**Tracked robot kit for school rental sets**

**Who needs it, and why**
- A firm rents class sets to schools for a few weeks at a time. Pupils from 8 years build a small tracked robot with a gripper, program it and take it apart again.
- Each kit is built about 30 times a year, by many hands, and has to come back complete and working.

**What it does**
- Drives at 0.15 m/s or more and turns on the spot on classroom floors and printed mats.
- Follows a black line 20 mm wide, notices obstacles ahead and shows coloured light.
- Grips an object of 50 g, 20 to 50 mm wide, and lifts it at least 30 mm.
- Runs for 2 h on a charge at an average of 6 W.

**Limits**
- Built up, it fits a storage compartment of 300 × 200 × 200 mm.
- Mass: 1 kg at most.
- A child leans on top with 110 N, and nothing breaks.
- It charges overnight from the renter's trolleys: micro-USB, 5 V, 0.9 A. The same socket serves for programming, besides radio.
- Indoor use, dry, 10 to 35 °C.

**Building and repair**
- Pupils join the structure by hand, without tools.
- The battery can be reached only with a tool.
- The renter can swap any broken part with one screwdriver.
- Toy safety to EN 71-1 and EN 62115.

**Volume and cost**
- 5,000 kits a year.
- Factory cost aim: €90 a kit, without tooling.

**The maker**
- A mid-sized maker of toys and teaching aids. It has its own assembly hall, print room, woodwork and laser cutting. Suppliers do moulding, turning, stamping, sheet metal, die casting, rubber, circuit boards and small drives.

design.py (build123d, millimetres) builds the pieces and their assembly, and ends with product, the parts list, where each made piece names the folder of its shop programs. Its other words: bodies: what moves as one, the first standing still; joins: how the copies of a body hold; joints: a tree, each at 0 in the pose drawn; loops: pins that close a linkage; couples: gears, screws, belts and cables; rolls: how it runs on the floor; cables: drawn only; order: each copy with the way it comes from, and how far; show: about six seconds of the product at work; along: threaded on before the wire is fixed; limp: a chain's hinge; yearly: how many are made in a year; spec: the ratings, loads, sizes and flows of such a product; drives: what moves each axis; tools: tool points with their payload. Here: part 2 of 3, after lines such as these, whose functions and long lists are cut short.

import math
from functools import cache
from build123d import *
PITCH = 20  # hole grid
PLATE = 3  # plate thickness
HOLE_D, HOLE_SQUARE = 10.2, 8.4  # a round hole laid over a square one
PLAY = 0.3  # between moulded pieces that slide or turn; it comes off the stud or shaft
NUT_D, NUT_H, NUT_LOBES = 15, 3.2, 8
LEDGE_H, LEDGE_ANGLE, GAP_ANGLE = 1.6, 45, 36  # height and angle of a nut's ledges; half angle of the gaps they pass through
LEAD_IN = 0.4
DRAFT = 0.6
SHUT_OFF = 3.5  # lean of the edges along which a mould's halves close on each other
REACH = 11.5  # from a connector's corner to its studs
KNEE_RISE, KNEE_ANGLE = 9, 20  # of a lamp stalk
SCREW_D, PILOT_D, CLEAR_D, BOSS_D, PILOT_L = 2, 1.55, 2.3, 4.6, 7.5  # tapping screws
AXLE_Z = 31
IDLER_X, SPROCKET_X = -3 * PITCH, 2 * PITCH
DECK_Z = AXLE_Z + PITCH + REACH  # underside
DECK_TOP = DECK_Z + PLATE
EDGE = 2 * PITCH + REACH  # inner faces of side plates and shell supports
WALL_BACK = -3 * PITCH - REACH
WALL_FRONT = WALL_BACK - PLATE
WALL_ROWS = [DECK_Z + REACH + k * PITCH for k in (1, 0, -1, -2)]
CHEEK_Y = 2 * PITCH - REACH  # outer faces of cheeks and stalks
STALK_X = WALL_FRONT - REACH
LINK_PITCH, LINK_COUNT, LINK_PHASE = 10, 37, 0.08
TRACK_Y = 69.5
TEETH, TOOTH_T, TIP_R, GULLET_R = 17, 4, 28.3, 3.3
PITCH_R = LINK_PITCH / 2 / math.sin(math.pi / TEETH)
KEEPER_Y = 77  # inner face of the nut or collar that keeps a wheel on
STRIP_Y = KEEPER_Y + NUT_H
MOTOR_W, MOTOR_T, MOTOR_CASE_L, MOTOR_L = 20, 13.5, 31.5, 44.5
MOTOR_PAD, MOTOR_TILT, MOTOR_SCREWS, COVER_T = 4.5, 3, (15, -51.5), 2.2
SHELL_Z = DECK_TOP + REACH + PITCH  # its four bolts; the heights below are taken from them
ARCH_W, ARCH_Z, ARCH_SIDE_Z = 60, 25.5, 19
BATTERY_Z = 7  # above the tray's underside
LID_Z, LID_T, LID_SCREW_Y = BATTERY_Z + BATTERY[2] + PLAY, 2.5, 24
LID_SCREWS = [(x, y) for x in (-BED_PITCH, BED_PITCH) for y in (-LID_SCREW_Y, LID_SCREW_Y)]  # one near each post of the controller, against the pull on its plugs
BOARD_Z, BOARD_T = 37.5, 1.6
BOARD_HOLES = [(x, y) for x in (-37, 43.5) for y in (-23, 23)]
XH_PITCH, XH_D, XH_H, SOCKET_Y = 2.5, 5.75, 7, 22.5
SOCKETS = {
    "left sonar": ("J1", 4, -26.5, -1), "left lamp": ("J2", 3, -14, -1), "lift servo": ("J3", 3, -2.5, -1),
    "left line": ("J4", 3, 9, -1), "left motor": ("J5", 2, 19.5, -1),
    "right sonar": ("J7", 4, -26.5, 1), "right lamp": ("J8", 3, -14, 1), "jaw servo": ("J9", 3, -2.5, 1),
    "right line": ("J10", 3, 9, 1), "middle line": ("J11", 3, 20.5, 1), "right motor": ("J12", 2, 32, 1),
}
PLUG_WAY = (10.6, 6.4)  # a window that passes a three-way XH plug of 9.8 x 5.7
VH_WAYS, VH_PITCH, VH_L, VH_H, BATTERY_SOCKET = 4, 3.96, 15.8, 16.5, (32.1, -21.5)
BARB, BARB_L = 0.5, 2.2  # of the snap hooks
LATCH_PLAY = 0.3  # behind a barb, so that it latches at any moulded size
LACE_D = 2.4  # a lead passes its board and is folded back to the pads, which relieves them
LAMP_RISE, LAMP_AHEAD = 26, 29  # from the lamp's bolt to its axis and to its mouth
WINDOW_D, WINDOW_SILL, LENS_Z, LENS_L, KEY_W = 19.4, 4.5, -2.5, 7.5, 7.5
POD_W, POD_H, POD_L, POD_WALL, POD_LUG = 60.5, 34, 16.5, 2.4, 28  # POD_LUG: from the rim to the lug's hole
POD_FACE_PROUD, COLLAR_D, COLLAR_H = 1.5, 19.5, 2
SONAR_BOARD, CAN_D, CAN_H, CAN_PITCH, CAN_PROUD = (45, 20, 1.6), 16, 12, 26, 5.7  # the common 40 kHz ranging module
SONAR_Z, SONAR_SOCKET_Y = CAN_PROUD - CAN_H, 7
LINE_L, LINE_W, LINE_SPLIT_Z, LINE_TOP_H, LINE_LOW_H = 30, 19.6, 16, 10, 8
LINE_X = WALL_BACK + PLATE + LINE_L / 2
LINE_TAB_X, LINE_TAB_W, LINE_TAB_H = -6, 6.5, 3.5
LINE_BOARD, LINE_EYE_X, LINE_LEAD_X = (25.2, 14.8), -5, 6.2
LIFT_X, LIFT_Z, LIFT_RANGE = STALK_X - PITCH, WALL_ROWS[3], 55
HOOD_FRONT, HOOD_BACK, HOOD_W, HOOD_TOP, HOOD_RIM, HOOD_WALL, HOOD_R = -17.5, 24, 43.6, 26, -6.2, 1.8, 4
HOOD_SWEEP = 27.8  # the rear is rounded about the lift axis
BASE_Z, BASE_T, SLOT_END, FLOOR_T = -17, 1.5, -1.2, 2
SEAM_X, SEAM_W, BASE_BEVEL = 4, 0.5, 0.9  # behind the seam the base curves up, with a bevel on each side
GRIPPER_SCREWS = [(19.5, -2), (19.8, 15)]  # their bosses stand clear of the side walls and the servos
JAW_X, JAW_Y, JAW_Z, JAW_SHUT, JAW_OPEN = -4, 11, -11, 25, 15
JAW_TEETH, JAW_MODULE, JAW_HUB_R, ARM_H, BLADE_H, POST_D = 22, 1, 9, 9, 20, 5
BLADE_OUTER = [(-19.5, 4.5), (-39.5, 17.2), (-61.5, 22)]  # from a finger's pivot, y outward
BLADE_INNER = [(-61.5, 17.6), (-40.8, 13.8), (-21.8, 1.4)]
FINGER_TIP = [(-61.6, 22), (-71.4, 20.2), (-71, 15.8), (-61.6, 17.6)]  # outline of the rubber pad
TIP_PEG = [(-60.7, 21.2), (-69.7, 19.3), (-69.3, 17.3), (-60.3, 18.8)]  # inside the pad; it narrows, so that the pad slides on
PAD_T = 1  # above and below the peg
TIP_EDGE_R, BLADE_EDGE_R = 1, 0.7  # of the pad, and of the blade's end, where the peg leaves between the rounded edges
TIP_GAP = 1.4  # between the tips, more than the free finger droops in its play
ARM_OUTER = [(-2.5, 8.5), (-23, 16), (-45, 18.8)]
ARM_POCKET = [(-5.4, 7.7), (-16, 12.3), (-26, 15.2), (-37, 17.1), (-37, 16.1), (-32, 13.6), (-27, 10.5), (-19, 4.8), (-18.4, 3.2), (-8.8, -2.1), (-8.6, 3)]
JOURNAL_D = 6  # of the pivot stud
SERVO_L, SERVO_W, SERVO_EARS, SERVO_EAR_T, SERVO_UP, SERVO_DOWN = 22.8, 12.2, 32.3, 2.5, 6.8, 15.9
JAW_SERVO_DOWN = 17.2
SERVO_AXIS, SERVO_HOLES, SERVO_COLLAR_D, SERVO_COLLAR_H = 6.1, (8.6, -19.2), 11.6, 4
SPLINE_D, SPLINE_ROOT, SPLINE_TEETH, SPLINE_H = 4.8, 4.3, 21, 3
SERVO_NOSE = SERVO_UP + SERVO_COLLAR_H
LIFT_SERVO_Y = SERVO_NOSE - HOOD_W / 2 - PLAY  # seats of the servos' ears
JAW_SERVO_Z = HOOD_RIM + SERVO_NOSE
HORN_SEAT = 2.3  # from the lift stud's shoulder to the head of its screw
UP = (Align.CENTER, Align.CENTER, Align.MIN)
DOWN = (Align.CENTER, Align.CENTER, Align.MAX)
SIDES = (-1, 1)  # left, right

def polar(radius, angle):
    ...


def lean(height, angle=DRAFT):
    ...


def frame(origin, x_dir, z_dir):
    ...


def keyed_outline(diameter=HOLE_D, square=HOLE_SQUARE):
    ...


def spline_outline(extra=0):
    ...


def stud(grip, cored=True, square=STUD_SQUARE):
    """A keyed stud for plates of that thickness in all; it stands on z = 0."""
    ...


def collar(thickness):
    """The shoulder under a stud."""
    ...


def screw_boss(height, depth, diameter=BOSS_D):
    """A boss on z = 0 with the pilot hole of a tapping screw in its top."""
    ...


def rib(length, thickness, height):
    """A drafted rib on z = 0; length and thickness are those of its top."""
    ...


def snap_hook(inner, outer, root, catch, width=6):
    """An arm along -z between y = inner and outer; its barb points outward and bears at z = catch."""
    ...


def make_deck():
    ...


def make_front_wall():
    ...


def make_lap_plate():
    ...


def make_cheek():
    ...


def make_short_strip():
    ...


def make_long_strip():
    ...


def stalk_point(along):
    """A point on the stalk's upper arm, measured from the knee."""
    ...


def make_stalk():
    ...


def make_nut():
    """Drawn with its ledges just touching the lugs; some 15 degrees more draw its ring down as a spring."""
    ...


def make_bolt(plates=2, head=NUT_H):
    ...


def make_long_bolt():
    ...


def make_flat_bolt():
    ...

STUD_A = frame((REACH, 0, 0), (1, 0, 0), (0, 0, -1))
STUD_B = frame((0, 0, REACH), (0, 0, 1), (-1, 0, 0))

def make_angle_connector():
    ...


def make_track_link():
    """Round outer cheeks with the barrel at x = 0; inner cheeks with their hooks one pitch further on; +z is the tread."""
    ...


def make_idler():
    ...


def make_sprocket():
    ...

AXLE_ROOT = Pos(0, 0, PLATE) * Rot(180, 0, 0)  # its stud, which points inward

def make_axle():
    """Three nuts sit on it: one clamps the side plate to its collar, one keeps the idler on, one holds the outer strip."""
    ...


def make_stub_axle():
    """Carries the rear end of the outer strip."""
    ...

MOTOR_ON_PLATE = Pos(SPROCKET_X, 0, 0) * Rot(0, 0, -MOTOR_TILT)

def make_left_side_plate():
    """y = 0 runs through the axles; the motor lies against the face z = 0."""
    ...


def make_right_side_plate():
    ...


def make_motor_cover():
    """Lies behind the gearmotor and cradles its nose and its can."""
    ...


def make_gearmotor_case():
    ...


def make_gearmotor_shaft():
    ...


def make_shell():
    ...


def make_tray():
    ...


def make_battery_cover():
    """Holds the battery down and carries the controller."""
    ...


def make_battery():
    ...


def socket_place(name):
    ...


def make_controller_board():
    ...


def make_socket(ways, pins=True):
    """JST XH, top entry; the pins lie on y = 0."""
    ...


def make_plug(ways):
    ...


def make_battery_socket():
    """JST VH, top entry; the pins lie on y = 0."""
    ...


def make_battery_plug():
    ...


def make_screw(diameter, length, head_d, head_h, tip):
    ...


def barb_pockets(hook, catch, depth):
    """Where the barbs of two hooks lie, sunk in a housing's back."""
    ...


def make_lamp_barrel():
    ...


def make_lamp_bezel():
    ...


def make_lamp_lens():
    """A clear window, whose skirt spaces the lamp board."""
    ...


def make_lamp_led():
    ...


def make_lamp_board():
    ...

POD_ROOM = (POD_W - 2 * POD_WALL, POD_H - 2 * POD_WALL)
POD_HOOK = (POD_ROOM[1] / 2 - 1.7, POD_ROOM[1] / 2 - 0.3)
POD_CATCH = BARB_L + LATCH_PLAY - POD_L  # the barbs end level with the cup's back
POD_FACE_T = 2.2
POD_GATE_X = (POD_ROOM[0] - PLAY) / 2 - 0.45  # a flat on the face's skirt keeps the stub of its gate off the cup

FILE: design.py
def make_pod_cup():
    floor = 2 - POD_L
    with BuildPart() as cup:
        with BuildSketch():
            SlotOverall(POD_W, POD_H)
        extrude(amount=-POD_L, taper=1)
        fillet(cup.edges().group_by(Axis.Z)[0], 1.2)
        chamfer(cup.edges().group_by(Axis.Z)[-1], 1.2)
        with BuildSketch():
            SlotOverall(*POD_ROOM)
        extrude(amount=floor, taper=1, mode=Mode.SUBTRACT)
        with BuildSketch(Plane.XZ):  # lug
            with Locations((0, -POD_LUG)):
                Circle(PITCH / 2)
                Rectangle(PITCH, POD_LUG - POD_L + 1, align=(Align.CENTER, Align.MIN))
                add(keyed_outline(), mode=Mode.SUBTRACT)
        extrude(amount=PLATE / 2, both=True)
        with Locations((0, 0, floor)), GridLocations(SONAR_BOARD[0] - 4, SONAR_BOARD[1] - 2, 2, 2):  # bear on the module
            add(rib(5, 1.2, SONAR_Z - SONAR_BOARD[2] - floor))
        with BuildSketch(Plane.XY.offset(floor)):  # window for the plug
            with Locations((0, SONAR_SOCKET_Y - 0.4)):
                Rectangle(13, 6.2)
        extrude(amount=-2, mode=Mode.SUBTRACT)
        add(barb_pockets(POD_HOOK, POD_CATCH, 3), mode=Mode.SUBTRACT)
    return cup.part


def make_pod_face():
    back = POD_FACE_PROUD - POD_FACE_T
    outline = [size - PLAY for size in POD_ROOM]
    with BuildPart() as face:
        with BuildSketch():
            SlotOverall(*outline)
        extrude(amount=POD_FACE_PROUD)
        fillet(face.edges().group_by(Axis.Z)[-1], 1)
        with BuildSketch():
            SlotOverall(*outline)
        extrude(amount=SONAR_Z, taper=1)
        with BuildSketch(Plane.XY.offset(SONAR_Z)):  # the skirt bears on the module's corners
            SlotOverall(outline[0] - 3.6, outline[1] - 3.6)
        extrude(amount=back - SONAR_Z, taper=DRAFT, mode=Mode.SUBTRACT)
        with BuildSketch(Plane.XZ):  # flat for the gate
            Polygon((POD_GATE_X, 0), (POD_GATE_X - lean(-SONAR_Z, 1), SONAR_Z), (POD_W / 2, SONAR_Z), (POD_W / 2, 0), align=None)
        extrude(amount=POD_H / 2, both=True, mode=Mode.SUBTRACT)
        with Locations((0, 0, back)):  # frees the hooks
            Box(9, POD_H, -SONAR_Z, align=DOWN, mode=Mode.SUBTRACT)
        with Locations((0, 0, POD_FACE_PROUD)), GridLocations(CAN_PITCH, 0, 2, 1):
            Cone(COLLAR_D / 2, COLLAR_D / 2 - 0.2, COLLAR_H, align=UP)
        fillet(face.edges().group_by(Axis.Z)[-1], 0.7)
        with Locations((0, 0, back)), GridLocations(CAN_PITCH, 0, 2, 1):
            Cone(CAN_D / 2 + 0.3, CAN_D / 2 + 0.2, POD_FACE_T + COLLAR_H, align=UP, mode=Mode.SUBTRACT)
        with PolarLocations(0, 2):
            add(snap_hook(*POD_HOOK, back, POD_CATCH - LATCH_PLAY))
    return face.part


SONAR_SOCKET = frame((0, SONAR_SOCKET_Y - 1, -SONAR_BOARD[2]), (1, 0, 0), (0, 0, -1))


def make_sonar_board():
    with BuildPart() as board:
        Box(*SONAR_BOARD, align=DOWN)
        with Locations((0, 7.5, 0)):  # crystal
            Box(8, 3.6, 3, align=UP)
        with Locations((-13, 0, -SONAR_BOARD[2]), (0, -3, -SONAR_BOARD[2]), (13, 0, -SONAR_BOARD[2])):  # chips
            Box(4, 9, 1.5, align=DOWN)
        with Locations(SONAR_SOCKET):
            add(make_socket(4, pins=False))
    return board.part


def make_sonar_can():
    with BuildPart() as can:
        Cylinder(CAN_D / 2, CAN_H, align=UP)
        fillet(can.edges().sort_by(Axis.Z)[-1], 0.6)
        with Locations((0, 0, CAN_H)):
            Hole(CAN_D / 2 - 1, 6)
    return can.part


def make_sonar_mesh():
    holes = [(1.3 * (i + j % 2 / 2), 1.1 * j) for i in range(-6, 6) for j in range(-6, 7)]
    with BuildPart() as mesh:
        with BuildSketch():
            Circle(CAN_D / 2 - 1)
            with Locations(*[p for p in holes if math.hypot(*p) < CAN_D / 2 - 1.6]):
                RegularPolygon(0.55, 6, rotation=30, mode=Mode.SUBTRACT)
        extrude(amount=-0.3)
    return mesh.part


# ================================================================ line sensors: z = 0 is the seam of the housing
LINE_WALL, LINE_LOW_WALL, LINE_ROOF = 2.2, 1.2, 1.8
LINE_LUG_Z = WALL_ROWS[3] - LINE_SPLIT_Z
LINE_BARB_Z = 1.7


def line_body(height, inset=0):
    with BuildPart() as body:
        with BuildSketch():
            RectangleRounded(LINE_L - 2 * inset, LINE_W - 2 * inset, max(2.5 - inset, 0.5))
        extrude(amount=height, taper=DRAFT)
    return body.part


def make_line_sensor_top():
    with BuildPart() as top:
        add(line_body(LINE_TOP_H))
        add(line_body(LINE_TOP_H - LINE_ROOF, LINE_WALL), mode=Mode.SUBTRACT)
        with Locations((0, 0, LINE_TOP_H - LINE_ROOF)), GridLocations(LINE_BOARD[0] - 2, LINE_BOARD[1] - 3, 2, 2):  # bear on the board
            add(rib(2.6, 1.2, LINE_TOP_H - LINE_ROOF - BOARD_T), rotation=(180, 0, 0))
        with BuildSketch(Plane.YZ.offset(-LINE_L / 2 - PLATE)):  # lug
            with Locations((0, LINE_LUG_Z)):
                Circle(9)
                Rectangle(18, LINE_LUG_Z - LINE_TOP_H + LINE_ROOF, align=(Align.CENTER, Align.MAX))
                add(keyed_outline(), mode=Mode.SUBTRACT)
        extrude(amount=PLATE)
        with BuildSketch(Plane.XZ):  # draft behind the lug
            Polygon((-LINE_L / 2, LINE_TOP_H), (1 - LINE_L / 2, LINE_TOP_H + PITCH), (-LINE_L / 2 - lean(PITCH), LINE_TOP_H + PITCH), align=None)
        extrude(amount=LINE_W, both=True, mode=Mode.SUBTRACT)
        with Locations((-LINE_L / 2, 0, LINE_TOP_H)):
            Box(PLATE, 18, LINE_ROOF, align=DOWN)
        with BuildPart():  # gussets behind the lug, either side of its nut, for a knock on the housing
            with Locations(*[(4 - LINE_L / 2, side * (NUT_D / 2 + 0.8), LINE_TOP_H) for side in SIDES]):
                add(rib(10, 1.1, 7))
            with BuildSketch(Plane.XZ):
                Polygon((-1 - LINE_L / 2, LINE_TOP_H), (8 - LINE_L / 2, LINE_TOP_H), (-1 - LINE_L / 2, LINE_TOP_H + 7), align=None)
            extrude(amount=LINE_W, both=True, mode=Mode.INTERSECT)
        with BuildSketch(Plane.XY.offset(LINE_TOP_H)):  # for the lead and its plug
            with Locations((LINE_LEAD_X, 0)):
                RectangleRounded(*PLUG_WAY, 0.6, rotation=90)
        extrude(amount=-LINE_ROOF, mode=Mode.SUBTRACT)
        for side in SIDES:  # recess and window for the tabs
            with Locations((LINE_TAB_X, side * LINE_W / 2, 0)):
                Box(LINE_TAB_W + PLAY, 2 * (LINE_LOW_WALL + 0.05), LINE_TAB_H + 0.2, align=UP, mode=Mode.SUBTRACT)
                with Locations((0, 0, LINE_TAB_H + 0.2)):
                    Box(LINE_TAB_W + PLAY, 2 * LINE_WALL + 1, LINE_TAB_H + 0.2 - LINE_BARB_Z + LATCH_PLAY, align=DOWN, mode=Mode.SUBTRACT)
    return top.part


def barb_slots():
    """The room under each barb, down through the floor; it widens toward the underside."""
    inner, height, width = LINE_W / 2 - LINE_LOW_WALL, LINE_BARB_Z + LINE_LOW_H, 1
    with BuildPart() as slots:
        for side in SIDES:
            for z, flare, draft in ((LINE_BARB_Z, 0, 0), (-LINE_LOW_H, lean(height, SHUT_OFF), lean(height))):
                with BuildSketch(Plane.XY.offset(z)), Locations((LINE_TAB_X, side * (inner + (draft - width - flare) / 2))):
                    Rectangle(LINE_TAB_W + 0.4 + 2 * flare, width + flare + draft)
            loft(ruled=True)
    return slots.part


def make_line_sensor_bottom():
    floor, inner = 1.2 - LINE_LOW_H, LINE_W / 2 - LINE_LOW_WALL
    with BuildPart() as bottom:
        add(line_body(-LINE_LOW_H))
        add(line_body(floor, LINE_LOW_WALL), mode=Mode.SUBTRACT)
        with Locations((0, 0, floor)), GridLocations(LINE_BOARD[0] - 1.2, LINE_BOARD[1] - 2.4, 2, 2):  # bear on the board
            add(rib(4, 1, -floor))
        for side in SIDES:
            with BuildSketch(Plane.YZ.offset(LINE_TAB_X)):
                Polygon(*[(side * y, z) for y, z in ((inner, 0), (LINE_W / 2, 0), (LINE_W / 2 - 0.05, LINE_TAB_H), (inner + 0.2, LINE_TAB_H),
                                                     (inner - BARB, LINE_BARB_Z + 0.4), (inner - BARB, LINE_BARB_Z), (inner, LINE_BARB_Z))][::side], align=None)
            extrude(amount=LINE_TAB_W / 2, both=True)
        with BuildSketch(Plane.XY.offset(floor)):  # the sensor's window
            with Locations((LINE_EYE_X, 0)):
                RectangleRounded(11, 7, 0.8)
        extrude(amount=-1.2, mode=Mode.SUBTRACT)
        add(barb_slots(), mode=Mode.SUBTRACT)
    return bottom.part


def make_line_sensor_board():
    with BuildPart() as board:
        with BuildSketch():
            RectangleRounded(*LINE_BOARD, 1)
            with Locations((LINE_EYE_X, 0)), GridLocations(0, 3.8, 1, 2):  # for the sensor's pegs
                Circle(1.25, mode=Mode.SUBTRACT)
            with Locations((LINE_LEAD_X, 0)):
                Circle(LACE_D / 2, mode=Mode.SUBTRACT)
        extrude(amount=BOARD_T)
    return board.part


# ================================================================ gripper: the origin lies on the lift axis
def gripper_outline(inset=0):
    with BuildSketch() as outline:
        with Locations(((HOOD_FRONT + HOOD_BACK) / 2, 0)):
            Rectangle(HOOD_BACK - HOOD_FRONT - 2 * inset, HOOD_W - 2 * inset)
        fillet(outline.vertices().group_by(Axis.X)[0], HOOD_R - inset)
    return outline.sketch


def hood_body(inset=0):
    top, sweep = HOOD_TOP - inset, HOOD_SWEEP - inset
    with BuildPart() as body:
        with BuildSketch(Plane.XY.offset(HOOD_RIM)):
            add(gripper_outline(inset))
        extrude(amount=top - HOOD_RIM, taper=DRAFT)
        with BuildSketch(Plane.XZ):
            with Locations((8, 5)):
                Rectangle(sweep, sweep, align=Align.MIN)
            Circle(sweep, mode=Mode.SUBTRACT)
        extrude(amount=HOOD_W, both=True, mode=Mode.SUBTRACT)
        if inset:
            corners = [e for e in body.edges() if e.center().Z > 0 and (e.center().Z > 10 or e.center().X > 0)]
            fillet(corners, HOOD_WALL / 2)
        else:
            fillet([e for e in body.edges() if e.bounding_box().min.Z > 10 and (e.center().X < 5 or abs(e.center().Y) > 10)], 2)
    return body.part


def hood_slot(extra=0):
    """Outline of the notch in each side of the hood, round the lift axis."""
    x, z = polar(SERVO_W / 2 + extra, SHUT_OFF)
    foot = x + lean(z - HOOD_RIM, SHUT_OFF)
    with BuildSketch() as outline:
        with BuildLine():
            Polyline((-x, z), (-foot, HOOD_RIM), (foot, HOOD_RIM), (x, z))
            ThreePointArc((x, z), (0, SERVO_W / 2 + extra), (-x, z))
        make_face()
    return outline.sketch


LEAD_SLOT = (-11.5, 6, PLUG_WAY[1], 17)  # x, y, width and length of the way for both servo leads and their plugs


def hood_notches():
    with BuildPart() as notches:
        with BuildSketch(Plane.XZ):
            add(hood_slot(0.1))
        extrude(amount=HOOD_W, both=True)
        with BuildSketch(Plane.XZ):  # for the gear cover of the lift servo
            x, z = 9.8, 3.1
            Polygon((0, HOOD_RIM), (x + lean(z - HOOD_RIM, SHUT_OFF), HOOD_RIM), (x, z), (0, z), align=None)
        extrude(amount=HOOD_W)
    return notches.part


def make_gripper_hood():
    with BuildPart() as hood:
        add(hood_body())
        with BuildPart(mode=Mode.SUBTRACT):
            add(hood_body(HOOD_WALL))
            for x, y in GRIPPER_SCREWS:  # bosses, tied to the rear wall
                with Locations(Pos(x, y, HOOD_TOP) * Rot(180, 0, 0)):
                    add(screw_boss(HOOD_TOP - HOOD_RIM - FLOOR_T, PILOT_L, 2 * SCREW_D), mode=Mode.SUBTRACT)
                    with Locations((2.6, 0)):
                        add(rib(2.4, 2, HOOD_TOP - HOOD_RIM - FLOOR_T), mode=Mode.SUBTRACT)
        add(hood_notches(), mode=Mode.SUBTRACT)
        with BuildSketch(Plane.XY.offset(HOOD_TOP)):
            with Locations(LEAD_SLOT[:2]):
                RectangleRounded(*LEAD_SLOT[2:], 1.5)
        extrude(amount=-1.5 * HOOD_WALL, mode=Mode.SUBTRACT)
    return hood.part


def make_servo_frame():
    """The floor of the hood: it carries both servos by their ears, and the second bearing of the lift."""
    floor, front = HOOD_RIM + FLOOR_T, -SERVO_AXIS - 0.25
    with BuildPart() as part:
        with BuildSketch(Plane.XY.offset(HOOD_RIM)) as outline:
            add(gripper_outline(HOOD_WALL + 0.2))
            fillet(outline.vertices().group_by(Axis.X)[-1], HOOD_WALL / 2)
            with Locations((front, JAW_Y - SERVO_W / 2 + 1)):  # lift servo
                Rectangle(SERVO_L + 0.5, HOOD_W, align=(Align.MIN, Align.MAX), mode=Mode.SUBTRACT)
            with Locations((-SERVO_HOLES[0] - 2.5, LIFT_SERVO_Y)):
                Rectangle(HOOD_W, HOOD_W, align=(Align.MIN, Align.MAX), mode=Mode.SUBTRACT)
            with Locations((JAW_X, JAW_Y)):  # collar of the jaw servo
                Circle(SERVO_COLLAR_D / 2 + 0.15, mode=Mode.SUBTRACT)
                with Locations((4.8, -2.4)):
                    Rectangle(10.4, 11.2, mode=Mode.SUBTRACT)
            with Locations(*GRIPPER_SCREWS):
                Circle(CLEAR_D / 2, mode=Mode.SUBTRACT)
        extrude(amount=FLOOR_T)
        for x in SERVO_HOLES:
            with Locations((JAW_X - x, JAW_Y, floor)):
                add(screw_boss(JAW_SERVO_Z - SERVO_EAR_T - floor, PILOT_L - 1, 4.4))
            with Locations((-x, LIFT_SERVO_Y + 3.25, floor)):
                add(rib(4.2, 6.3, 2.4 - floor))
            with Locations((-x, LIFT_SERVO_Y, 0)):  # seat of the ear, and pilot hole
                Cylinder(2.1, 1, rotation=(-90, 0, 0), align=UP)
                Cylinder(PILOT_D / 2, 2 * PILOT_L, rotation=(90, 0, 0), mode=Mode.SUBTRACT)
        with BuildSketch(Plane.XZ.offset(-HOOD_W / 2)):
            add(hood_slot(-0.1))
            Circle((JOURNAL_D + PLAY) / 2, mode=Mode.SUBTRACT)
        extrude(amount=4)
        with BuildSketch(Plane.YZ):  # draft behind the bearing
            Polygon((HOOD_W / 2 - 4, floor), (HOOD_W / 2 - 4 + lean(12), floor + 12), (HOOD_W / 2 - 5, floor + 12), align=None)
        extrude(amount=SERVO_W / 2 + 0.5, both=True, mode=Mode.SUBTRACT)
        with Locations(frame((0, HOOD_W / 2, 0), (1, 0, 0), (0, -1, 0))):
            Cone((JOURNAL_D + PLAY) / 2 + LEAD_IN, (JOURNAL_D + PLAY) / 2, LEAD_IN, align=UP, mode=Mode.SUBTRACT)
    return part.part


def base_body(inset=0):
    with BuildPart() as body:
        with BuildSketch(Plane.XY.offset(HOOD_RIM)):
            add(gripper_outline(inset))
        extrude(amount=BASE_Z - HOOD_RIM, taper=DRAFT)
        with BuildSketch(Plane.XZ):
            low = BASE_Z + BASE_T * bool(inset)
            with BuildLine():
                TangentArc((SEAM_X, low), (HOOD_BACK - 1.6 * inset, HOOD_RIM), tangent=(1, 0))
                Polyline((HOOD_BACK - 1.6 * inset, HOOD_RIM), (HOOD_FRONT - 1, HOOD_RIM), (HOOD_FRONT - 1, low), (SEAM_X, low))
            make_face()
        extrude(amount=HOOD_W, both=True, mode=Mode.INTERSECT)
    return body.part


def finger_slot(low):
    """What lies ahead of the base's side walls, from that height up."""
    foot, top = (SLOT_END + lean(z - BASE_Z - BASE_T, SHUT_OFF) for z in (low, HOOD_RIM))
    with BuildPart() as slot:
        with BuildSketch(Plane.XZ):
            Polygon((HOOD_FRONT - PITCH, low), (foot, low), (top, HOOD_RIM), (HOOD_FRONT - PITCH, HOOD_RIM), align=None)
        extrude(amount=HOOD_W, both=True)
    return slot.part


def make_gripper_base():
    floor = BASE_Z + BASE_T
    with BuildPart() as base:
        add(base_body())
        with BuildPart(mode=Mode.SUBTRACT):
            add(base_body(1.5))
            with Locations(*[(x, y, HOOD_RIM) for x, y in GRIPPER_SCREWS]):
                Cone(3.8, 3.7, HOOD_RIM - BASE_Z, align=DOWN, mode=Mode.SUBTRACT)
        depth = HOOD_RIM - BASE_Z
        belly = ((HOOD_BACK - SEAM_X) ** 2 + depth ** 2) / (2 * depth)  # radius of the curved rear
        with BuildSketch(Plane.YZ.offset(SEAM_X)):
            for side in SIDES:
                with Locations((side * HOOD_W / 2, BASE_Z)):
                    RegularPolygon(BASE_BEVEL, 4)
        revolve(axis=Axis((SEAM_X, 0, BASE_Z + belly), (0, -1, 0)), revolution_arc=90, mode=Mode.SUBTRACT)
        with Locations(*[(SEAM_X, side * HOOD_W / 2, BASE_Z) for side in SIDES]):
            add(rib(SEAM_W, 0.6, depth), mode=Mode.SUBTRACT)
        add(finger_slot(floor), mode=Mode.SUBTRACT)
        for side, height in ((-1, ARM_H - 0.2), (1, 2.4)):  # pivots of the fingers
            with Locations((JAW_X, side * JAW_Y, floor)):
                Cone(POST_D / 2, POST_D / 2 - lean(height), height, align=UP)
            with Locations((JAW_X, side * JAW_Y, BASE_Z)):
                Cone(1.1, 1, height, align=UP, mode=Mode.SUBTRACT)
        chamfer([e for e in base.edges().filter_by(GeomType.CIRCLE) if POST_D / 2 - 0.2 < e.radius < POST_D / 2 - 0.001], LEAD_IN)
        with Locations(*[(x, y, HOOD_RIM - 2) for x, y in GRIPPER_SCREWS]):
            Cone(2.4, 2.3, HOOD_RIM - BASE_Z, align=DOWN, mode=Mode.SUBTRACT)
            Cylinder(CLEAR_D / 2, 4, mode=Mode.SUBTRACT)
    return base.part


def sector_outline(offset):
    """Involute teeth on the inner side of a finger's hub; offset in pitches."""
    pitch_r = JAW_MODULE * JAW_TEETH / 2
    base_r, root_r, tip_r = pitch_r * math.cos(math.radians(20)), pitch_r - 1.25 * JAW_MODULE, pitch_r + JAW_MODULE

    def involute(r):
        angle = math.acos(min(base_r / r, 1))
        return math.degrees(math.tan(angle) - angle)

    half = 90 / JAW_TEETH - math.degrees(0.04 / pitch_r) + involute(pitch_r)
    radii = [root_r, base_r, 10.7, 11.1, 11.55, tip_r]
    points = [(0, 0)]
    for k in range(-3, 4 - bool(offset)):
        middle = -90 + (k + offset) * 360 / JAW_TEETH
        points += [polar(r, middle - half + involute(r)) for r in radii] + [polar(r, middle + half - involute(r)) for r in radii[::-1]]
    with BuildSketch() as outline:
        Polygon(*points, align=None)
    return outline.sketch


def finger_pockets():
    """Hub and arm are cored out from below."""
    with BuildPart() as pockets:
        with Locations((0, 0, -ARM_H / 2)):
            Cone(JAW_HUB_R - 1.8, JAW_HUB_R - 1.9, ARM_H - 2.4, align=UP)
            Cone(POST_D / 2 + 1.9, POST_D / 2 + 2, ARM_H - 2.4, align=UP, mode=Mode.SUBTRACT)
        with BuildSketch(Plane.XY.offset(-ARM_H / 2)):
            Polygon(*ARM_POCKET, align=None)
        extrude(amount=ARM_H - 2.4, taper=1)
    return pockets.part


def finger_blank(offset, tip_up):
    """Hub, arm and blade of the right-hand shape; z = 0 is the middle of its height."""
    with BuildPart() as finger:
        with BuildSketch() as arm:
            with BuildLine():
                ThreePointArc(*ARM_OUTER)
                Polyline(ARM_OUTER[2], (-39, 15), (-31, 10.8), (-21.3, 3), (-6, -5.5), (0, 0), ARM_OUTER[0])
            make_face()
            Circle(JAW_HUB_R)
        extrude(amount=ARM_H / 2, both=True, taper=1)
        with BuildSketch():
            add(sector_outline(offset))
        extrude(amount=3, both=True)
        add(finger_pockets(), mode=Mode.SUBTRACT)
        with BuildSketch() as blade:
            with BuildLine():
                ThreePointArc(*BLADE_OUTER)
                Line(BLADE_OUTER[2], BLADE_INNER[0])
                ThreePointArc(*BLADE_INNER)
                Line(BLADE_INNER[2], BLADE_OUTER[0])
            make_face()
            fillet(blade.vertices().sort_by(Axis.X)[:2], BLADE_EDGE_R)
        extrude(amount=BLADE_H / 2, both=True, taper=1)
        root = TIP_GAP / 2 + PAD_T
        with BuildSketch(Plane.XY.offset(tip_up * root)):  # peg of the rubber pad; the tips pass one above the other
            Polygon(*TIP_PEG, align=None)
        extrude(amount=BLADE_H / 2 - PAD_T - root, dir=(0, 0, tip_up), taper=1)
    return finger.part


def make_finger_pad():
    """A rubber cap for the right finger's peg; turned over about x, it fits the left one.

    Drawn as stretched over the peg: its pocket is moulded 0.3 narrower and 0.3 lower, so that it grips.
    """
    with BuildPart() as pad:
        with BuildSketch(Plane.XY.offset(-TIP_GAP / 2)) as outline:
            Polygon(*FINGER_TIP, align=None)
            fillet(outline.vertices().sort_by(Axis.X)[:2], TIP_EDGE_R)
        extrude(amount=(BLADE_H - TIP_GAP) / 2, dir=(0, 0, -1), taper=1)
        add(finger_blank(0, -1), mode=Mode.SUBTRACT)
    return pad.part


def make_right_finger():
    with BuildPart() as finger:
        add(finger_blank(0, -1))
        with BuildSketch(Plane.XY.offset(ARM_H / 2)):  # 21-tooth spline of the servo
            add(spline_outline(0.02))
        extrude(amount=PLAY - SPLINE_H, mode=Mode.SUBTRACT)
        with Locations((0, 0, ARM_H / 2)):
            Cone(SPLINE_ROOT / 2 - 0.1, SPLINE_D / 2 + 0.2, 0.5, align=DOWN, mode=Mode.SUBTRACT)
        Cone((POST_D + PLAY) / 2, (POST_D + PLAY) / 2 - 0.05, ARM_H / 2, align=DOWN, mode=Mode.SUBTRACT)
        Cylinder(1.1, ARM_H, mode=Mode.SUBTRACT)
        with Locations((0, 0, -ARM_H / 2)):  # it hangs on the servo, clear of the base
            Cylinder(18.5, PLAY, align=UP, mode=Mode.SUBTRACT)
    return finger.part


def make_left_finger():
    with BuildPart() as finger:
        add(finger_blank(0.5, 1))
        mirror(about=Plane.XZ, mode=Mode.REPLACE)
        Cone((POST_D + PLAY) / 2, (POST_D + PLAY) / 2 - 0.1, ARM_H, mode=Mode.SUBTRACT)
    return finger.part


STUD_COLLAR = CHEEK_Y - PLATE - HOOD_W / 2 - 2 * PLAY

def make_lift_stud():
    """The lift servo's horn, in the form of a bolt that is keyed in the left cheek."""
    with BuildPart() as horn:
        add(collar(STUD_COLLAR))
        add(stud(PLATE, cored=False, square=HOLE_SQUARE - 0.05))  # a close key, since it bears the servo's torque
        with BuildSketch(Plane.XY.offset(-STUD_COLLAR)):  # 21-tooth spline of the servo
            add(spline_outline(0.02))
        extrude(amount=SPLINE_H - PLAY, mode=Mode.SUBTRACT)
        with Locations((0, 0, -STUD_COLLAR)):
            Cone(SPLINE_D / 2 + 0.2, SPLINE_ROOT / 2 - 0.1, 0.5, align=UP, mode=Mode.SUBTRACT)
        with Locations((0, 0, HORN_SEAT)):
            Cone(2.2, 2.3, PLATE + NUT_H - HORN_SEAT, align=UP, mode=Mode.SUBTRACT)
        Cylinder(1.1, 2 * PLATE, mode=Mode.SUBTRACT)
    return horn.part


def make_pivot_stud():
    with BuildPart() as pivot:
        Cylinder(JOURNAL_D / 2, STUD_COLLAR + 4.2, align=DOWN)
        chamfer(pivot.edges().sort_by(Axis.Z)[0], LEAD_IN)
        add(collar(STUD_COLLAR + PLAY))
        add(stud(PLATE))
        with Locations((0, 0, -STUD_COLLAR - 4.2)):  # cored out
            Cone(1.3, 1.2, 5.5, align=UP, mode=Mode.SUBTRACT)
    return pivot.part


def make_servo_case(down=SERVO_DOWN):
    middle = SERVO_AXIS - SERVO_L / 2
    with BuildPart() as case:
        with Locations((middle, 0, -down)):
            Box(SERVO_L, SERVO_W, SERVO_UP + down, align=UP)
        fillet(case.edges().filter_by(Axis.Z), 0.6)
        with BuildSketch():
            with Locations((middle, 0)):
                RectangleRounded(SERVO_EARS, SERVO_W, 1)
            with Locations(*[(x, 0) for x in SERVO_HOLES]):
                Circle(1, mode=Mode.SUBTRACT)
        extrude(amount=SERVO_EAR_T)
        with Locations((0, 0, SERVO_UP)):
            Cylinder(SERVO_COLLAR_D / 2, SERVO_COLLAR_H, align=UP)
            with Locations((-6.6, 0)):
                Cylinder(2.8, SERVO_COLLAR_H, align=UP)
        with Locations((0, 0, SERVO_NOSE)):
            Hole(SPLINE_D / 2 + 0.05, 5)
        with Locations((SERVO_AXIS, 0, 4 - down)):  # where the lead comes out
            Box(3, 3.9, 1.7, mode=Mode.SUBTRACT)
    return case.part


def make_servo_output():
    with BuildPart() as output:
        with Locations((0, 0, SERVO_NOSE)):
            Cylinder(SPLINE_D / 2, 4.95, align=DOWN)
        with BuildSketch(Plane.XY.offset(SERVO_NOSE)):
            add(spline_outline())
        extrude(amount=SPLINE_H)
        with Locations((0, 0, SERVO_NOSE + SPLINE_H)):
            Hole(1, SPLINE_H + 1)
    return output.part


# ================================================================ where everything sits
X, Y, Z = Vector(1, 0, 0), Vector(0, 1, 0), Vector(0, 0, 1)
ROW = (-PITCH, 0, PITCH)
CORNERS = [(end, side) for end in SIDES for side in SIDES]
UPRIGHT = Rot(90, 0, 0)  # a plate that stands along the robot; its thickness runs toward -y
LAMP_BOLT = Vector(STALK_X + stalk_point(1.5 * PITCH)[0], 0, WALL_ROWS[0] + stalk_point(1.5 * PITCH)[1])

CONNECTORS = {
    **{("side", s, x): frame((x, s * EDGE, DECK_Z), -s * Y, -Z) for s in SIDES for x in ROW},
    **{("support", e, s): frame((e * EDGE, s * 2 * PITCH, DECK_TOP), -e * X, Z) for e, s in CORNERS},
    **{("wall", y): frame((WALL_BACK, y, DECK_Z), X, Z) for y in ROW},
    **{("cheek", s, row): frame((WALL_FRONT, s * CHEEK_Y, WALL_ROWS[row]), s * Y, -X) for s in SIDES for row in (2, 3)},
    **{("stalk", s): frame((WALL_FRONT, s * CHEEK_Y, WALL_ROWS[0]), s * Y, -X) for s in SIDES},
    **{("pod", s): frame((WALL_FRONT - PLATE, s * 3 * PITCH, WALL_ROWS[1] + REACH), -Z, -X) for s in SIDES},
}
GREY_BOLTS = {
    **{("arm", s): frame((WALL_FRONT - PLATE, s * 2 * PITCH, WALL_ROWS[1]), Y, X) for s in SIDES},
    **{("lamp", s): frame(LAMP_BOLT + s * (CHEEK_Y + PLATE) * Y, X, -s * Y) * Rot(0, 0, 90 + s * KNEE_ANGLE) for s in SIDES},
    **{("tray", s): frame((2 * PITCH, s * PITCH, DECK_TOP + PLATE), X, -Z) for s in SIDES},
}
BLUE_BOLTS = {("shell", e, s): frame((e * EDGE, s * 2 * PITCH, SHELL_Z), Z, e * X) for e, s in CORNERS}
FLAT_BOLTS = {("line", y): frame((WALL_FRONT, y, WALL_ROWS[3]), Y, X) for y in ROW}
LONG_BOLTS = {("lap", s): frame((-2 * PITCH, s * PITCH, DECK_TOP + PLATE), X, -Z) for s in SIDES}
AXLES = {s: frame((IDLER_X, s * EDGE, AXLE_Z), X, s * Y) for s in SIDES}
STUB_AXLES = {s: frame((SPROCKET_X, s * STRIP_Y, AXLE_Z), Z, s * Y) for s in SIDES}
LIFT_STUDS = {s: frame((LIFT_X, s * (CHEEK_Y - PLATE), LIFT_Z), Z, s * Y) for s in SIDES}
NUTS = {
    **{(*key, end): place * at * Pos(0, 0, PLATE) for key, place in CONNECTORS.items() for end, at in (("a", STUD_A), ("b", STUD_B))},
    **{key: place * Pos(0, 0, 2 * PLATE) for key, place in (GREY_BOLTS | BLUE_BOLTS | FLAT_BOLTS).items()},
    **{key: place * Pos(0, 0, 3 * PLATE) for key, place in LONG_BOLTS.items()},
    **{("root", s): place * AXLE_ROOT * Pos(0, 0, PLATE) for s, place in AXLES.items()},
    **{("keeper", s): place * Pos(0, 0, KEEPER_Y - EDGE) for s, place in AXLES.items()},
    **{("axle", s): place * Pos(0, 0, STRIP_Y + PLATE - EDGE) for s, place in AXLES.items()},
    **{("stub", s): place * Pos(0, 0, PLATE) for s, place in STUB_AXLES.items()},
    **{("lift", s): place * Pos(0, 0, PLATE) for s, place in LIFT_STUDS.items()},
}
SHORT_STRIPS = {
    **{("support", e, s): frame((e * EDGE, s * 2 * PITCH, SHELL_Z - PITCH / 2), Z, e * X) for e, s in CORNERS},
    **{("arm", s): frame((WALL_FRONT, s * 2.5 * PITCH, WALL_ROWS[1]), Y, -X) for s in SIDES},
}


def track_pin(count):
    """x and z of the pin so many links along the loop, from the top of the idler rearward."""
    straight = (SPROCKET_X - IDLER_X) / LINK_PITCH
    half, count = divmod((count + LINK_PHASE) % LINK_COUNT, LINK_COUNT / 2)
    x, z = polar(PITCH_R, 90 - max(count - straight, 0) * 360 / TEETH)
    x += (min(count, straight) - straight / 2) * LINK_PITCH
    way = -1 if half else 1
    return Vector((SPROCKET_X + IDLER_X) / 2 + way * x, 0, AXLE_Z + way * z)


def link_place(count, side):
    a, b = track_pin(count), track_pin(count + 1)
    along = (b - a).normalized()
    return frame((a + b) / 2 - along * LINK_PITCH / 2 + side * TRACK_Y * Y, along, along.cross(Y))


def wheel_place(x, count, side):
    """With a gullet on that pin of the track."""
    centre = Vector(x, 0, AXLE_Z)
    return frame(centre + side * TRACK_Y * Y, track_pin(count) - centre, side * Y)


LINKS = {(s, k): link_place(k, s) for s in SIDES for k in range(LINK_COUNT)}
FIRST_LINK = 17  # the one that closes the chain
HINGES = [(FIRST_LINK + k) % LINK_COUNT for k in range(1, LINK_COUNT)]  # the others, each hinged by its barrel in the hooks of the one before
SPROCKETS = {s: wheel_place(SPROCKET_X, 14, s) for s in SIDES}
IDLERS = {s: wheel_place(IDLER_X, 32, s) for s in SIDES}
MOTORS = {s: Pos(0, s * (EDGE - MOTOR_PAD), AXLE_Z) * UPRIGHT * MOTOR_ON_PLATE * Rot(90 + 90 * s, 0, 0) for s in SIDES}
TRAY = Pos(0, 0, DECK_TOP)
BOARD_TOP = DECK_TOP + BOARD_Z + BOARD_T
BOARD_SOCKETS = {name: Pos(*socket_place(name), BOARD_TOP) for name in SOCKETS}
LAMPS = {s: frame(LAMP_BOLT + Vector(-LAMP_AHEAD, s * (CHEEK_Y + PLATE / 2), LAMP_RISE), -Y, -X) for s in SIDES}
PODS = {s: frame((WALL_FRONT - PLATE - REACH - POD_LUG, s * 3 * PITCH, WALL_ROWS[1] + REACH + PLATE / 2), -Y, -X) for s in SIDES}
CANS = [PODS[s] * Pos(k * CAN_PITCH / 2, 0, SONAR_Z) for s in SIDES for k in SIDES]
LINE_SENSORS = {y: Pos(LINE_X, y, LINE_SPLIT_Z) for y in ROW}
GRIPPER = Pos(LIFT_X, 0, LIFT_Z)
SERVOS = {"lift": GRIPPER * frame((0, LIFT_SERVO_Y, 0), -X, -Y), "jaw": GRIPPER * frame((JAW_X, JAW_Y, JAW_SERVO_Z), -X, -Z)}
FINGERS = {s: GRIPPER * Pos(JAW_X, s * JAW_Y, JAW_Z) for s in SIDES}
SHORT_SCREWS = {
    **{("motor", s, x): MOTORS[s] * Pos(x, 0, -MOTOR_T - COVER_T) * Rot(180, 0, 0) for s in SIDES for x in MOTOR_SCREWS},
    **{("lid", *p): TRAY * Pos(*p, LID_Z + LID_T) for p in LID_SCREWS},
    **{("board", *p): Pos(*p, BOARD_TOP) for p in BOARD_HOLES},
    **{("lift", x): SERVOS["lift"] * Pos(x, 0, SERVO_EAR_T) for x in SERVO_HOLES},
    **{("jaw", x): SERVOS["jaw"] * Pos(x, 0, 0) * Rot(180, 0, 0) for x in SERVO_HOLES},
}
LONG_SCREWS = [GRIPPER * Pos(x, y, HOOD_RIM - 2) * Rot(180, 0, 0) for x, y in GRIPPER_SCREWS]
SOCKETS_OF = {ways: [name for name in SOCKETS if SOCKETS[name][1] == ways] for ways in (2, 3, 4)}

if __name__ == "__main__":
    nut, bolt, flat_bolt, long_bolt = make_nut(), make_bolt(), make_flat_bolt(), make_long_bolt()
    connector, link = make_angle_connector(), make_track_link()
    stalk, axle, stub_axle, sprocket, idler = make_stalk(), make_axle(), make_stub_axle(), make_sprocket(), make_idler()
    motor_case, motor_shaft, motor_cover = make_gearmotor_case(), make_gearmotor_shaft(), make_motor_cover()
    barrel, bezel, lens, lamp_board = make_lamp_barrel(), make_lamp_bezel(), make_lamp_lens(), make_lamp_board()
    cup, pod_face, sonar_board, can, mesh = make_pod_cup(), make_pod_face(), make_sonar_board(), make_sonar_can(), make_sonar_mesh()
    line_top, line_bottom, line_board = make_line_sensor_top(), make_line_sensor_bottom(), make_line_sensor_board()
    servo_output, finger_pad, lamp_led = make_servo_output(), make_finger_pad(), make_lamp_led()
    sockets, plugs = {n: make_socket(n) for n in SOCKETS_OF}, {n: make_plug(n) for n in SOCKETS_OF}
    short_screw, long_screw = (make_screw(SCREW_D, length, 3.8, 1.66, 1.6) for length in (8, 10))
    horn_screw, finger_screw = (make_screw(2, length, 4, 1.6, 0.25) for length in (6, 5))
    assembly = Compound(children=[
        Pos(0, 0, DECK_Z) * make_deck(),  # Deck-1
        Pos(-2.5 * PITCH, 0, DECK_Z - PLATE) * make_lap_plate(),  # Lap plate-1
        frame((WALL_FRONT, 0, sum(WALL_ROWS) / 4), Y, X) * make_front_wall(),  # Front wall-1
        Pos(0, -EDGE, AXLE_Z) * UPRIGHT * make_left_side_plate(),  # Left side plate-1
        Pos(0, EDGE, AXLE_Z) * UPRIGHT * make_right_side_plate(),  # Right side plate-1
        *[frame((LIFT_X + PITCH / 2, s * CHEEK_Y, LIFT_Z + PITCH / 2), X, -s * Y) * make_cheek() for s in SIDES],  # Cheek
        *[place * make_short_strip() for place in SHORT_STRIPS.values()],  # Short strip
        *[frame(((IDLER_X + SPROCKET_X) / 2, s * STRIP_Y, AXLE_Z), X, s * Y) * make_long_strip() for s in SIDES],  # Long strip
        *[Pos(STALK_X, s * (CHEEK_Y - PLATE / 2) + PLATE / 2, WALL_ROWS[0]) * UPRIGHT * stalk for s in SIDES],  # Stalk
        *[place * connector for place in CONNECTORS.values()],  # Angle connector
        *[place * bolt for place in GREY_BOLTS.values()],  # Grey bolt
        *[place * bolt for place in BLUE_BOLTS.values()],  # Blue bolt
        *[place * flat_bolt for place in FLAT_BOLTS.values()],  # Flat bolt
        *[place * long_bolt for place in LONG_BOLTS.values()],  # Long bolt
        *[place * nut for place in NUTS.values()],  # Nut
        *[place * axle for place in AXLES.values()],  # Axle
        *[place * stub_axle for place in STUB_AXLES.values()],  # Stub axle
        *[place * link for place in LINKS.values()],  # Track chain link
        *[place * sprocket for place in SPROCKETS.values()],  # Sprocket
        *[place * idler for place in IDLERS.values()],  # Idler
        *[place * motor_case for place in MOTORS.values()],  # Gearmotor case
        *[place * Pos(0, 0, EDGE - MOTOR_PAD - TRACK_Y) * motor_shaft for place in SPROCKETS.values()],  # Gearmotor shaft
        *[place * Pos(0, 0, -MOTOR_T) * motor_cover for place in MOTORS.values()],  # Motor cover
        Pos(0, 0, SHELL_Z) * make_shell(),  # Shell-1
        TRAY * make_tray(),  # Tray-1
        TRAY * Pos(0, 0, BATTERY_Z) * make_battery(),  # Battery-1
        TRAY * Pos(0, 0, LID_Z) * make_battery_cover(),  # Battery cover-1
        TRAY * Pos(0, 0, BOARD_Z) * make_controller_board(),  # Controller board-1
        *[BOARD_SOCKETS[name] * sockets[2] for name in SOCKETS_OF[2]],  # Two-way socket
        *[BOARD_SOCKETS[name] * sockets[3] for name in SOCKETS_OF[3]],  # Three-way socket
        *[BOARD_SOCKETS[name] * sockets[4] for name in SOCKETS_OF[4]],  # Four-way socket
        *[BOARD_SOCKETS[name] * plugs[2] for name in SOCKETS_OF[2]],  # Two-way plug
        *[BOARD_SOCKETS[name] * plugs[3] for name in SOCKETS_OF[3]],  # Three-way plug
        *[BOARD_SOCKETS[name] * plugs[4] for name in SOCKETS_OF[4]],  # Four-way plug
        *[place * Pos(0, 0, SONAR_Z) * SONAR_SOCKET * plugs[4] for place in PODS.values()],  # Four-way plug
        Pos(*BATTERY_SOCKET, BOARD_TOP) * make_battery_socket(),  # Battery socket-1
        Pos(*BATTERY_SOCKET, BOARD_TOP) * make_battery_plug(),  # Battery plug-1
        *[place * barrel for place in LAMPS.values()],  # Lamp barrel
        *[place * bezel for place in LAMPS.values()],  # Lamp bezel
        *[place * Pos(0, 0, LENS_Z - LENS_L) * lens for place in LAMPS.values()],  # Lamp lens
        *[place * Pos(0, 0, LENS_Z - LENS_L - BOARD_T) * lamp_board for place in LAMPS.values()],  # Lamp board
        *[place * Pos(0, 0, LENS_Z - LENS_L) * lamp_led for place in LAMPS.values()],  # Lamp LED
        *[place * cup for place in PODS.values()],  # Pod cup
        *[place * pod_face for place in PODS.values()],  # Pod face
        *[place * Pos(0, 0, SONAR_Z) * sonar_board for place in PODS.values()],  # Sonar board
        *[place * can for place in CANS],  # Sonar can
        *[place * Pos(0, 0, CAN_H - 0.4) * mesh for place in CANS],  # Sonar mesh
        *[place * line_top for place in LINE_SENSORS.values()],  # Line sensor top
        *[place * line_bottom for place in LINE_SENSORS.values()],  # Line sensor bottom
        *[place * Pos(0, 0, BOARD_T) * Rot(180, 0, 0) * line_board for place in LINE_SENSORS.values()],  # Line sensor board
        GRIPPER * make_gripper_hood(),  # Gripper hood-1
        GRIPPER * make_servo_frame(),  # Servo frame-1
        GRIPPER * make_gripper_base(),  # Gripper base-1
        SERVOS["lift"] * make_servo_case(),  # Servo case-1
        SERVOS["jaw"] * make_servo_case(JAW_SERVO_DOWN),  # Jaw servo case-1
        LIFT_STUDS[-1] * Pos(0, 0, -STUD_COLLAR - PLAY - SERVO_NOSE) * servo_output,  # Servo output-1
        FINGERS[1] * frame((0, 0, JAW_SERVO_Z - JAW_Z), X, -Z) * servo_output,  # Jaw servo output-1
        LIFT_STUDS[-1] * make_lift_stud(),  # Lift stud-1
        LIFT_STUDS[1] * make_pivot_stud(),  # Pivot stud-1
        FINGERS[-1] * make_left_finger(),  # Left finger-1
        FINGERS[1] * make_right_finger(),  # Right finger-1
        *[FINGERS[s] * Rot(90 - 90 * s, 0, 0) * finger_pad for s in SIDES],  # Finger pad
        LIFT_STUDS[-1] * Pos(0, 0, HORN_SEAT) * horn_screw,  # Horn screw-1
        FINGERS[1] * Rot(180, 0, 0) * finger_screw,  # Finger screw-1
        *[place * short_screw for place in SHORT_SCREWS.values()],  # Short screw
        *[place * long_screw for place in LONG_SCREWS],  # Long screw
    ])

WHITE, GREY, BLUE, YELLOW, BLACK = "#dcdcdc plastic", "#8a8a8a plastic", "#17498c plastic", "#f2cf1d plastic", "#262626 plastic"
LIGHT_GREY = "#b4b4b4 plastic"
POM = "acetal (POM)"


def made(name, finish, material="ABS", folder=None):
    return {name: {"folder": folder or name.lower().replace(" ", "_"), "material": material, "finish": finish}}


GEARMOTOR = "right-angle plastic DC gear motor 180:1, 3 to 6 V, 80 rpm, 0.18 N m and 0.8 A at 4.5 V, 3 mm D shaft"
SERVO = "hobby servo micro 13 g, metal gears, 0.18 N m, 5 V, 0.8 A"
JAW_SERVO = "hobby servo micro 14 g, metal gears, 0.30 N m, 5 V, 1.2 A"
HORN_THREAD = [{"male": False, "d": 2, "pitch": 0.4, "from": [0, 0, SERVO_NOSE + SPLINE_H], "to": [0, 0, SERVO_NOSE - 1]}]
SONAR = "ultrasonic ranging module 40 kHz, 45 x 20, 5 V, 15 mA, XH socket"
WAYS = {2: "Two-way", 3: "Three-way", 4: "Four-way"}
pieces = {
    **made("Deck", WHITE), **made("Lap plate", WHITE), **made("Front wall", WHITE), **made("Cheek", WHITE), **made("Stalk", WHITE),
    **made("Left side plate", WHITE), **made("Right side plate", WHITE), **made("Short strip", WHITE), **made("Long strip", WHITE),
    **made("Angle connector", BLUE), **made("Grey bolt", LIGHT_GREY, folder="bolt"), **made("Blue bolt", BLUE, folder="bolt"),
    **made("Flat bolt", LIGHT_GREY), **made("Long bolt", BLUE), **made("Nut", YELLOW), **made("Axle", BLUE), **made("Stub axle", BLUE),
    **made("Sprocket", GREY, POM), **made("Idler", GREY, POM), **made("Track chain link", BLACK, POM), **made("Motor cover", GREY),
    **made("Shell", YELLOW), **made("Tray", GREY), **made("Battery cover", GREY), **made("Controller board", "green", "FR4"),
    **made("Lamp barrel", BLUE), **made("Lamp bezel", WHITE), **made("Lamp lens", "clear", "PC"), **made("Lamp board", "white", "FR4"),
    **made("Pod cup", YELLOW), **made("Pod face", WHITE),
    **made("Line sensor top", LIGHT_GREY), **made("Line sensor bottom", BLACK), **made("Line sensor board", "green", "FR4"),
    **made("Gripper hood", WHITE), **made("Servo frame", WHITE), **made("Gripper base", WHITE),
    **made("Lift stud", LIGHT_GREY), **made("Pivot stud", LIGHT_GREY), **made("Left finger", BLUE), **made("Right finger", BLUE),
    **made("Finger pad", "black rubber", "silicone rubber"),
    "Lamp LED": {"bought": "colour LED 5050 with built-in driver, 5 V, 60 mA, 3.3 V data", "material": "PA6", "finish": "white plastic", "grams": 0.1},
    "Gearmotor case": {"bought": GEARMOTOR, "material": "ABS", "finish": "#d8b830 plastic", "grams": 18.5},
    "Gearmotor shaft": {"bought": GEARMOTOR, "material": "steel", "finish": "steel", "grams": 1},
    "Servo case": {"bought": SERVO, "material": "PA6-GF30", "finish": "black plastic", "grams": 12.7},
    "Servo output": {"bought": SERVO, "material": "brass", "finish": "brass", "grams": 0.7, "threads": HORN_THREAD},
    "Jaw servo case": {"bought": JAW_SERVO, "material": "PA6-GF30", "finish": "black plastic", "grams": 13.3},
    "Jaw servo output": {"bought": JAW_SERVO, "material": "brass", "finish": "brass", "grams": 0.7, "threads": HORN_THREAD},
    "Sonar board": {"bought": SONAR, "material": "FR4", "finish": "#1c4f9c plastic", "grams": 4.5},
    "Sonar can": {"bought": SONAR, "material": "aluminium", "finish": "aluminium", "inside": "black plastic", "grams": 1.9},
    "Sonar mesh": {"bought": SONAR, "material": "steel", "finish": "#606060 paint", "grams": 0.1},
    "Battery": {"bought": "lithium-ion battery pack 2 x 18650, 7.4 V, 2.2 Ah, with protection board, middle tap and thermistor", "material": "PVC", "finish": "#2f6fc0 plastic", "grams": 98},
    **{f"{WAYS[n]} socket": {"bought": f"JST XH connector, board socket B{n}B-XH-A, 3 A", "material": "PA6", "finish": "white plastic", "grams": 0.1 * n} for n in WAYS},
    **{f"{WAYS[n]} plug": {"bought": f"JST XH connector, crimp plug XHP-{n}, 3 A", "material": "PA6", "finish": "white plastic", "grams": 0.1 * n} for n in WAYS},
    "Battery socket": {"bought": "JST VH connector, board socket B4P-VH, 10 A", "material": "PA6", "finish": "white plastic", "grams": 1.1},
    "Battery plug": {"bought": "JST VH connector, crimp plug VHR-4N, 10 A", "material": "PA6", "finish": "white plastic", "grams": 1.6},
    "Short screw": {"bought": "TAPPING 2x8"}, "Long screw": {"bought": "TAPPING 2x10"},
    "Horn screw": {"bought": "ISO7045 M2x6"}, "Finger screw": {"bought": "ISO7045 M2x5"},  # both with a locking patch
}


# ================================================================ names of the copies
def named(piece, places):
    return {key: f"{piece}-{k}" for k, key in enumerate(places, 1)}


def sided(piece, side):
    return f"{piece}-{SIDES.index(side) + 1}"


NUT, CONNECTOR, STRIP = named("Nut", NUTS), named("Angle connector", CONNECTORS), named("Short strip", SHORT_STRIPS)
BOLT = named("Grey bolt", GREY_BOLTS) | named("Blue bolt", BLUE_BOLTS) | named("Flat bolt", FLAT_BOLTS) | named("Long bolt", LONG_BOLTS)
LINK, SCREW = named("Track chain link", LINKS), named("Short screw", SHORT_SCREWS)
SOCKET = {name: copy for n in WAYS for name, copy in named(f"{WAYS[n]} socket", SOCKETS_OF[n]).items()}
SOCKET["battery"] = "Battery socket-1"
PLUG = {name: copy.replace("socket", "plug") for name, copy in SOCKET.items()}
BASE_PLUGS = ("battery", "left motor", "right motor")  # the factory plugs these in, pupils the others
POD_PLUG = {-1: "Four-way plug-3", 1: "Four-way plug-4"}
HAND = {-1: "left", 1: "right"}
LINE = {y: k for k, y in enumerate(ROW, 1)}


def stud_of(key):
    """The copy on which a nut sits."""
    if key[0] == "lift":
        return "Lift stud-1" if key[1] < 0 else "Pivot stud-1"
    return BOLT.get(key) or CONNECTOR.get(key[:-1]) or sided("Stub axle" if key[0] == "stub" else "Axle", key[1])


# ================================================================ order of assembly
def put(copies, way=None, travel=20, **more):
    step = {"put": copies if isinstance(copies, list) else [copies], **more}
    return step | {"from": [round(v, 4) for v in way], "travel": travel} if way is not None else step


def axis_of(place):
    return Plane(place).z_dir


def tighten(key):
    """A nut goes over the lugs of its stud with its ledges along the stop walls, and is turned to the right."""
    place, angle = NUTS[key], 90 + GAP_ANGLE - LEDGE_ANGLE - 1
    return put(NUT[key], axis_of(place), 12 if key[0] == "keeper" else 5, turn={"at": list(place.position), "axis": list(axis_of(place)), "angle": angle})


def bolt_on(key):
    return [put(BOLT[key], -axis_of((GREY_BOLTS | BLUE_BOLTS | FLAT_BOLTS | LONG_BOLTS)[key]), 14), tighten(key)]


def plug_in(key):
    """A connector goes into the first of its two plates."""
    return [put(CONNECTOR[key], axis_of(CONNECTORS[key]), 10), tighten((*key, "a"))]


def drive_in(*kind):
    return [put(SCREW[key], axis_of(place), 10) for key, place in SHORT_SCREWS.items() if key[:len(kind)] == kind]


def chain_on(s):
    """Each link is hooked over the barrel of the one before."""
    hooked = [put(LINK[s, k], axis_of(LINKS[s, k]), 12) for k in HINGES[::-1]]
    return [*hooked, put(LINK[s, FIRST_LINK], axis_of(LINKS[s, FIRST_LINK]), 12, in_place="wound")]  # the chain is wrapped round the wheels, and its first hooks are swung down on the last barrel


def group(name, steps):
    return {"group": name, "steps": steps}


def sonar_unit(s):
    cans = (1, 2) if s < 0 else (3, 4)
    return [sided("Sonar board", s), *(f"Sonar {part}-{k}" for part in ("can", "mesh") for k in cans)]


order = [
    *[group(f"{HAND[s]} lamp board", [put(sided("Lamp board", s)), put(sided("Lamp LED", s), -X, 10)]) for s in SIDES],
    *[group(f"{HAND[s]} lamp", [put(sided("Lamp bezel", s)), put(sided("Lamp lens", s), X, 45), put(f"@{HAND[s]} lamp board", X, 45),
                                put(sided("Lamp barrel", s), X, 45)]) for s in SIDES],
    *[group(f"{HAND[s]} pod", [put(sided("Pod cup", s)), put(sonar_unit(s), -X, 25), put(sided("Pod face", s), -X, 25), put(POD_PLUG[s], X, 25)]) for s in SIDES],
    *[group(f"line sensor {k}", [put(f"Line sensor top-{k}"), put(f"Line sensor board-{k}", -Z), put(f"Line sensor bottom-{k}", -Z)]) for k in LINE.values()],
    *[group(f"{HAND[s]} drive", [
        put(f"{HAND[s].title()} side plate-1"), *(step for x in ROW for step in (put(CONNECTOR["side", s, x], -s * Y, 10), tighten(("side", s, x, "b")))),
        put([sided("Gearmotor case", s), sided("Gearmotor shaft", s)], -s * Y, 30), put(sided("Motor cover", s), -s * Y), *drive_in("motor", s),
        put(sided("Axle", s), s * Y, 10), tighten(("root", s))]) for s in SIDES],
    *[group(f"{HAND[s]} cheek", [put(sided("Cheek", s)), *(step for row in (2, 3) for step in (put(CONNECTOR["cheek", s, row], s * Y, 10), tighten(("cheek", s, row, "b"))))])
      for s in SIDES],
    group("controller", [put("Controller board-1"), put(list(SOCKET.values()), Z, 10)]),
    group("gripper", [
        put("Servo frame-1"), put(["Servo case-1", "Servo output-1"], -Y, 35), *drive_in("lift"), put(["Jaw servo case-1", "Jaw servo output-1"], Z, 25), *drive_in("jaw"),
        put("Gripper hood-1", Z, 35), put("Right finger-1", -Z), put("Finger screw-1", -Z, 12), put("Left finger-1", -Z), put("Gripper base-1", -Z),
        put(["Long screw-1", "Long screw-2"], -Z), *[put(sided("Finger pad", s), Vector(-5.4, -s, 0).normalized(), 15) for s in SIDES], put("Lift stud-1", -Y, 10), put("Horn screw-1", -Y, 12), put("Pivot stud-1", Y, 10),
        *[step for s in SIDES for step in (put(f"@{HAND[s]} cheek", s * Y, 20), tighten(("lift", s)))]]),
    group("nose", [
        put("Front wall-1"),
        *[step for y, k in LINE.items() for step in (put(f"@line sensor {k}", X, 20), *bolt_on(("line", y)))],
        put("@gripper", -X, 20), *[tighten(("cheek", s, row, "a")) for s in SIDES for row in (2, 3)],
        *[step for s in SIDES for step in (
            put(STRIP["arm", s], -X), *bolt_on(("arm", s)), *plug_in(("stalk", s)), put(sided("Stalk", s), -s * Y, 10), tighten(("stalk", s, "b")),
            put(f"@{HAND[s]} lamp", s * Y, 30), *bolt_on(("lamp", s)), *plug_in(("pod", s)), put(f"@{HAND[s]} pod", Z, 10), tighten(("pod", s, "b")))]]),
    put("Deck-1"),
    *[step for e, s in CORNERS for step in plug_in(("support", e, s))],
    *[step for s in SIDES for step in (put(f"@{HAND[s]} drive", -Z, 20), *(tighten(("side", s, x, "a")) for x in ROW))],
    put("Lap plate-1", -Z), put("Tray-1", Z, 30),
    *[step for s in SIDES for step in (*bolt_on(("lap", s)), *bolt_on(("tray", s)))],
    put("Battery-1", Z, 50), put("Battery cover-1", Z, 35), *drive_in("lid"), put("@controller", Z, 20), *drive_in("board"),
    put([PLUG[name] for name in BASE_PLUGS], Z, 15),  # so far the factory
    *[step for y in ROW for step in plug_in(("wall", y))],
    *[step for s in SIDES for step in (
        put(sided("Idler", s), s * Y, 35), tighten(("keeper", s)), put(sided("Sprocket", s), s * Y, 35),
        *chain_on(s),
        put(sided("Stub axle", s), s * Y, 25), put(sided("Long strip", s), s * Y, 12), tighten(("axle", s)), tighten(("stub", s)))],
    *[step for e, s in CORNERS for step in (put(STRIP["support", e, s], e * X, 8), tighten(("support", e, s, "b")))],
    put("@nose", -X, 50), *[tighten(("wall", y, "b")) for y in ROW],
    put([copy for name, copy in PLUG.items() if name not in BASE_PLUGS], Z, 15),
    put("Shell-1", Z, 35), *[step for key in BLUE_BOLTS for step in bolt_on(key)],
]


# ================================================================ leads
def lead(diameter, colour, start, way_out, points, end, way_in, on_gripper=0):
    """Through the points; the first so many of them move with the gripper."""
    points = [Vector(p) for p in (start, *points, end)]
    ways = [way_out, *((c - b).normalized() + (b - a).normalized() for a, b, c in zip(points, points[1:], points[2:])), way_in]
    return {"d": diameter, "finish": f"{colour} rubber",
            "through": [["gripper" if k < on_gripper else "frame", [round(v, 2) for v in p], [round(v, 3) for v in w.normalized()]] for k, (p, w) in enumerate(zip(points, ways))]}


PLUG_TOP = BOARD_TOP + XH_H + 1.8
ARCH_WAY = SHELL_Z + ARCH_Z - 4  # height at which the leads pass the arch
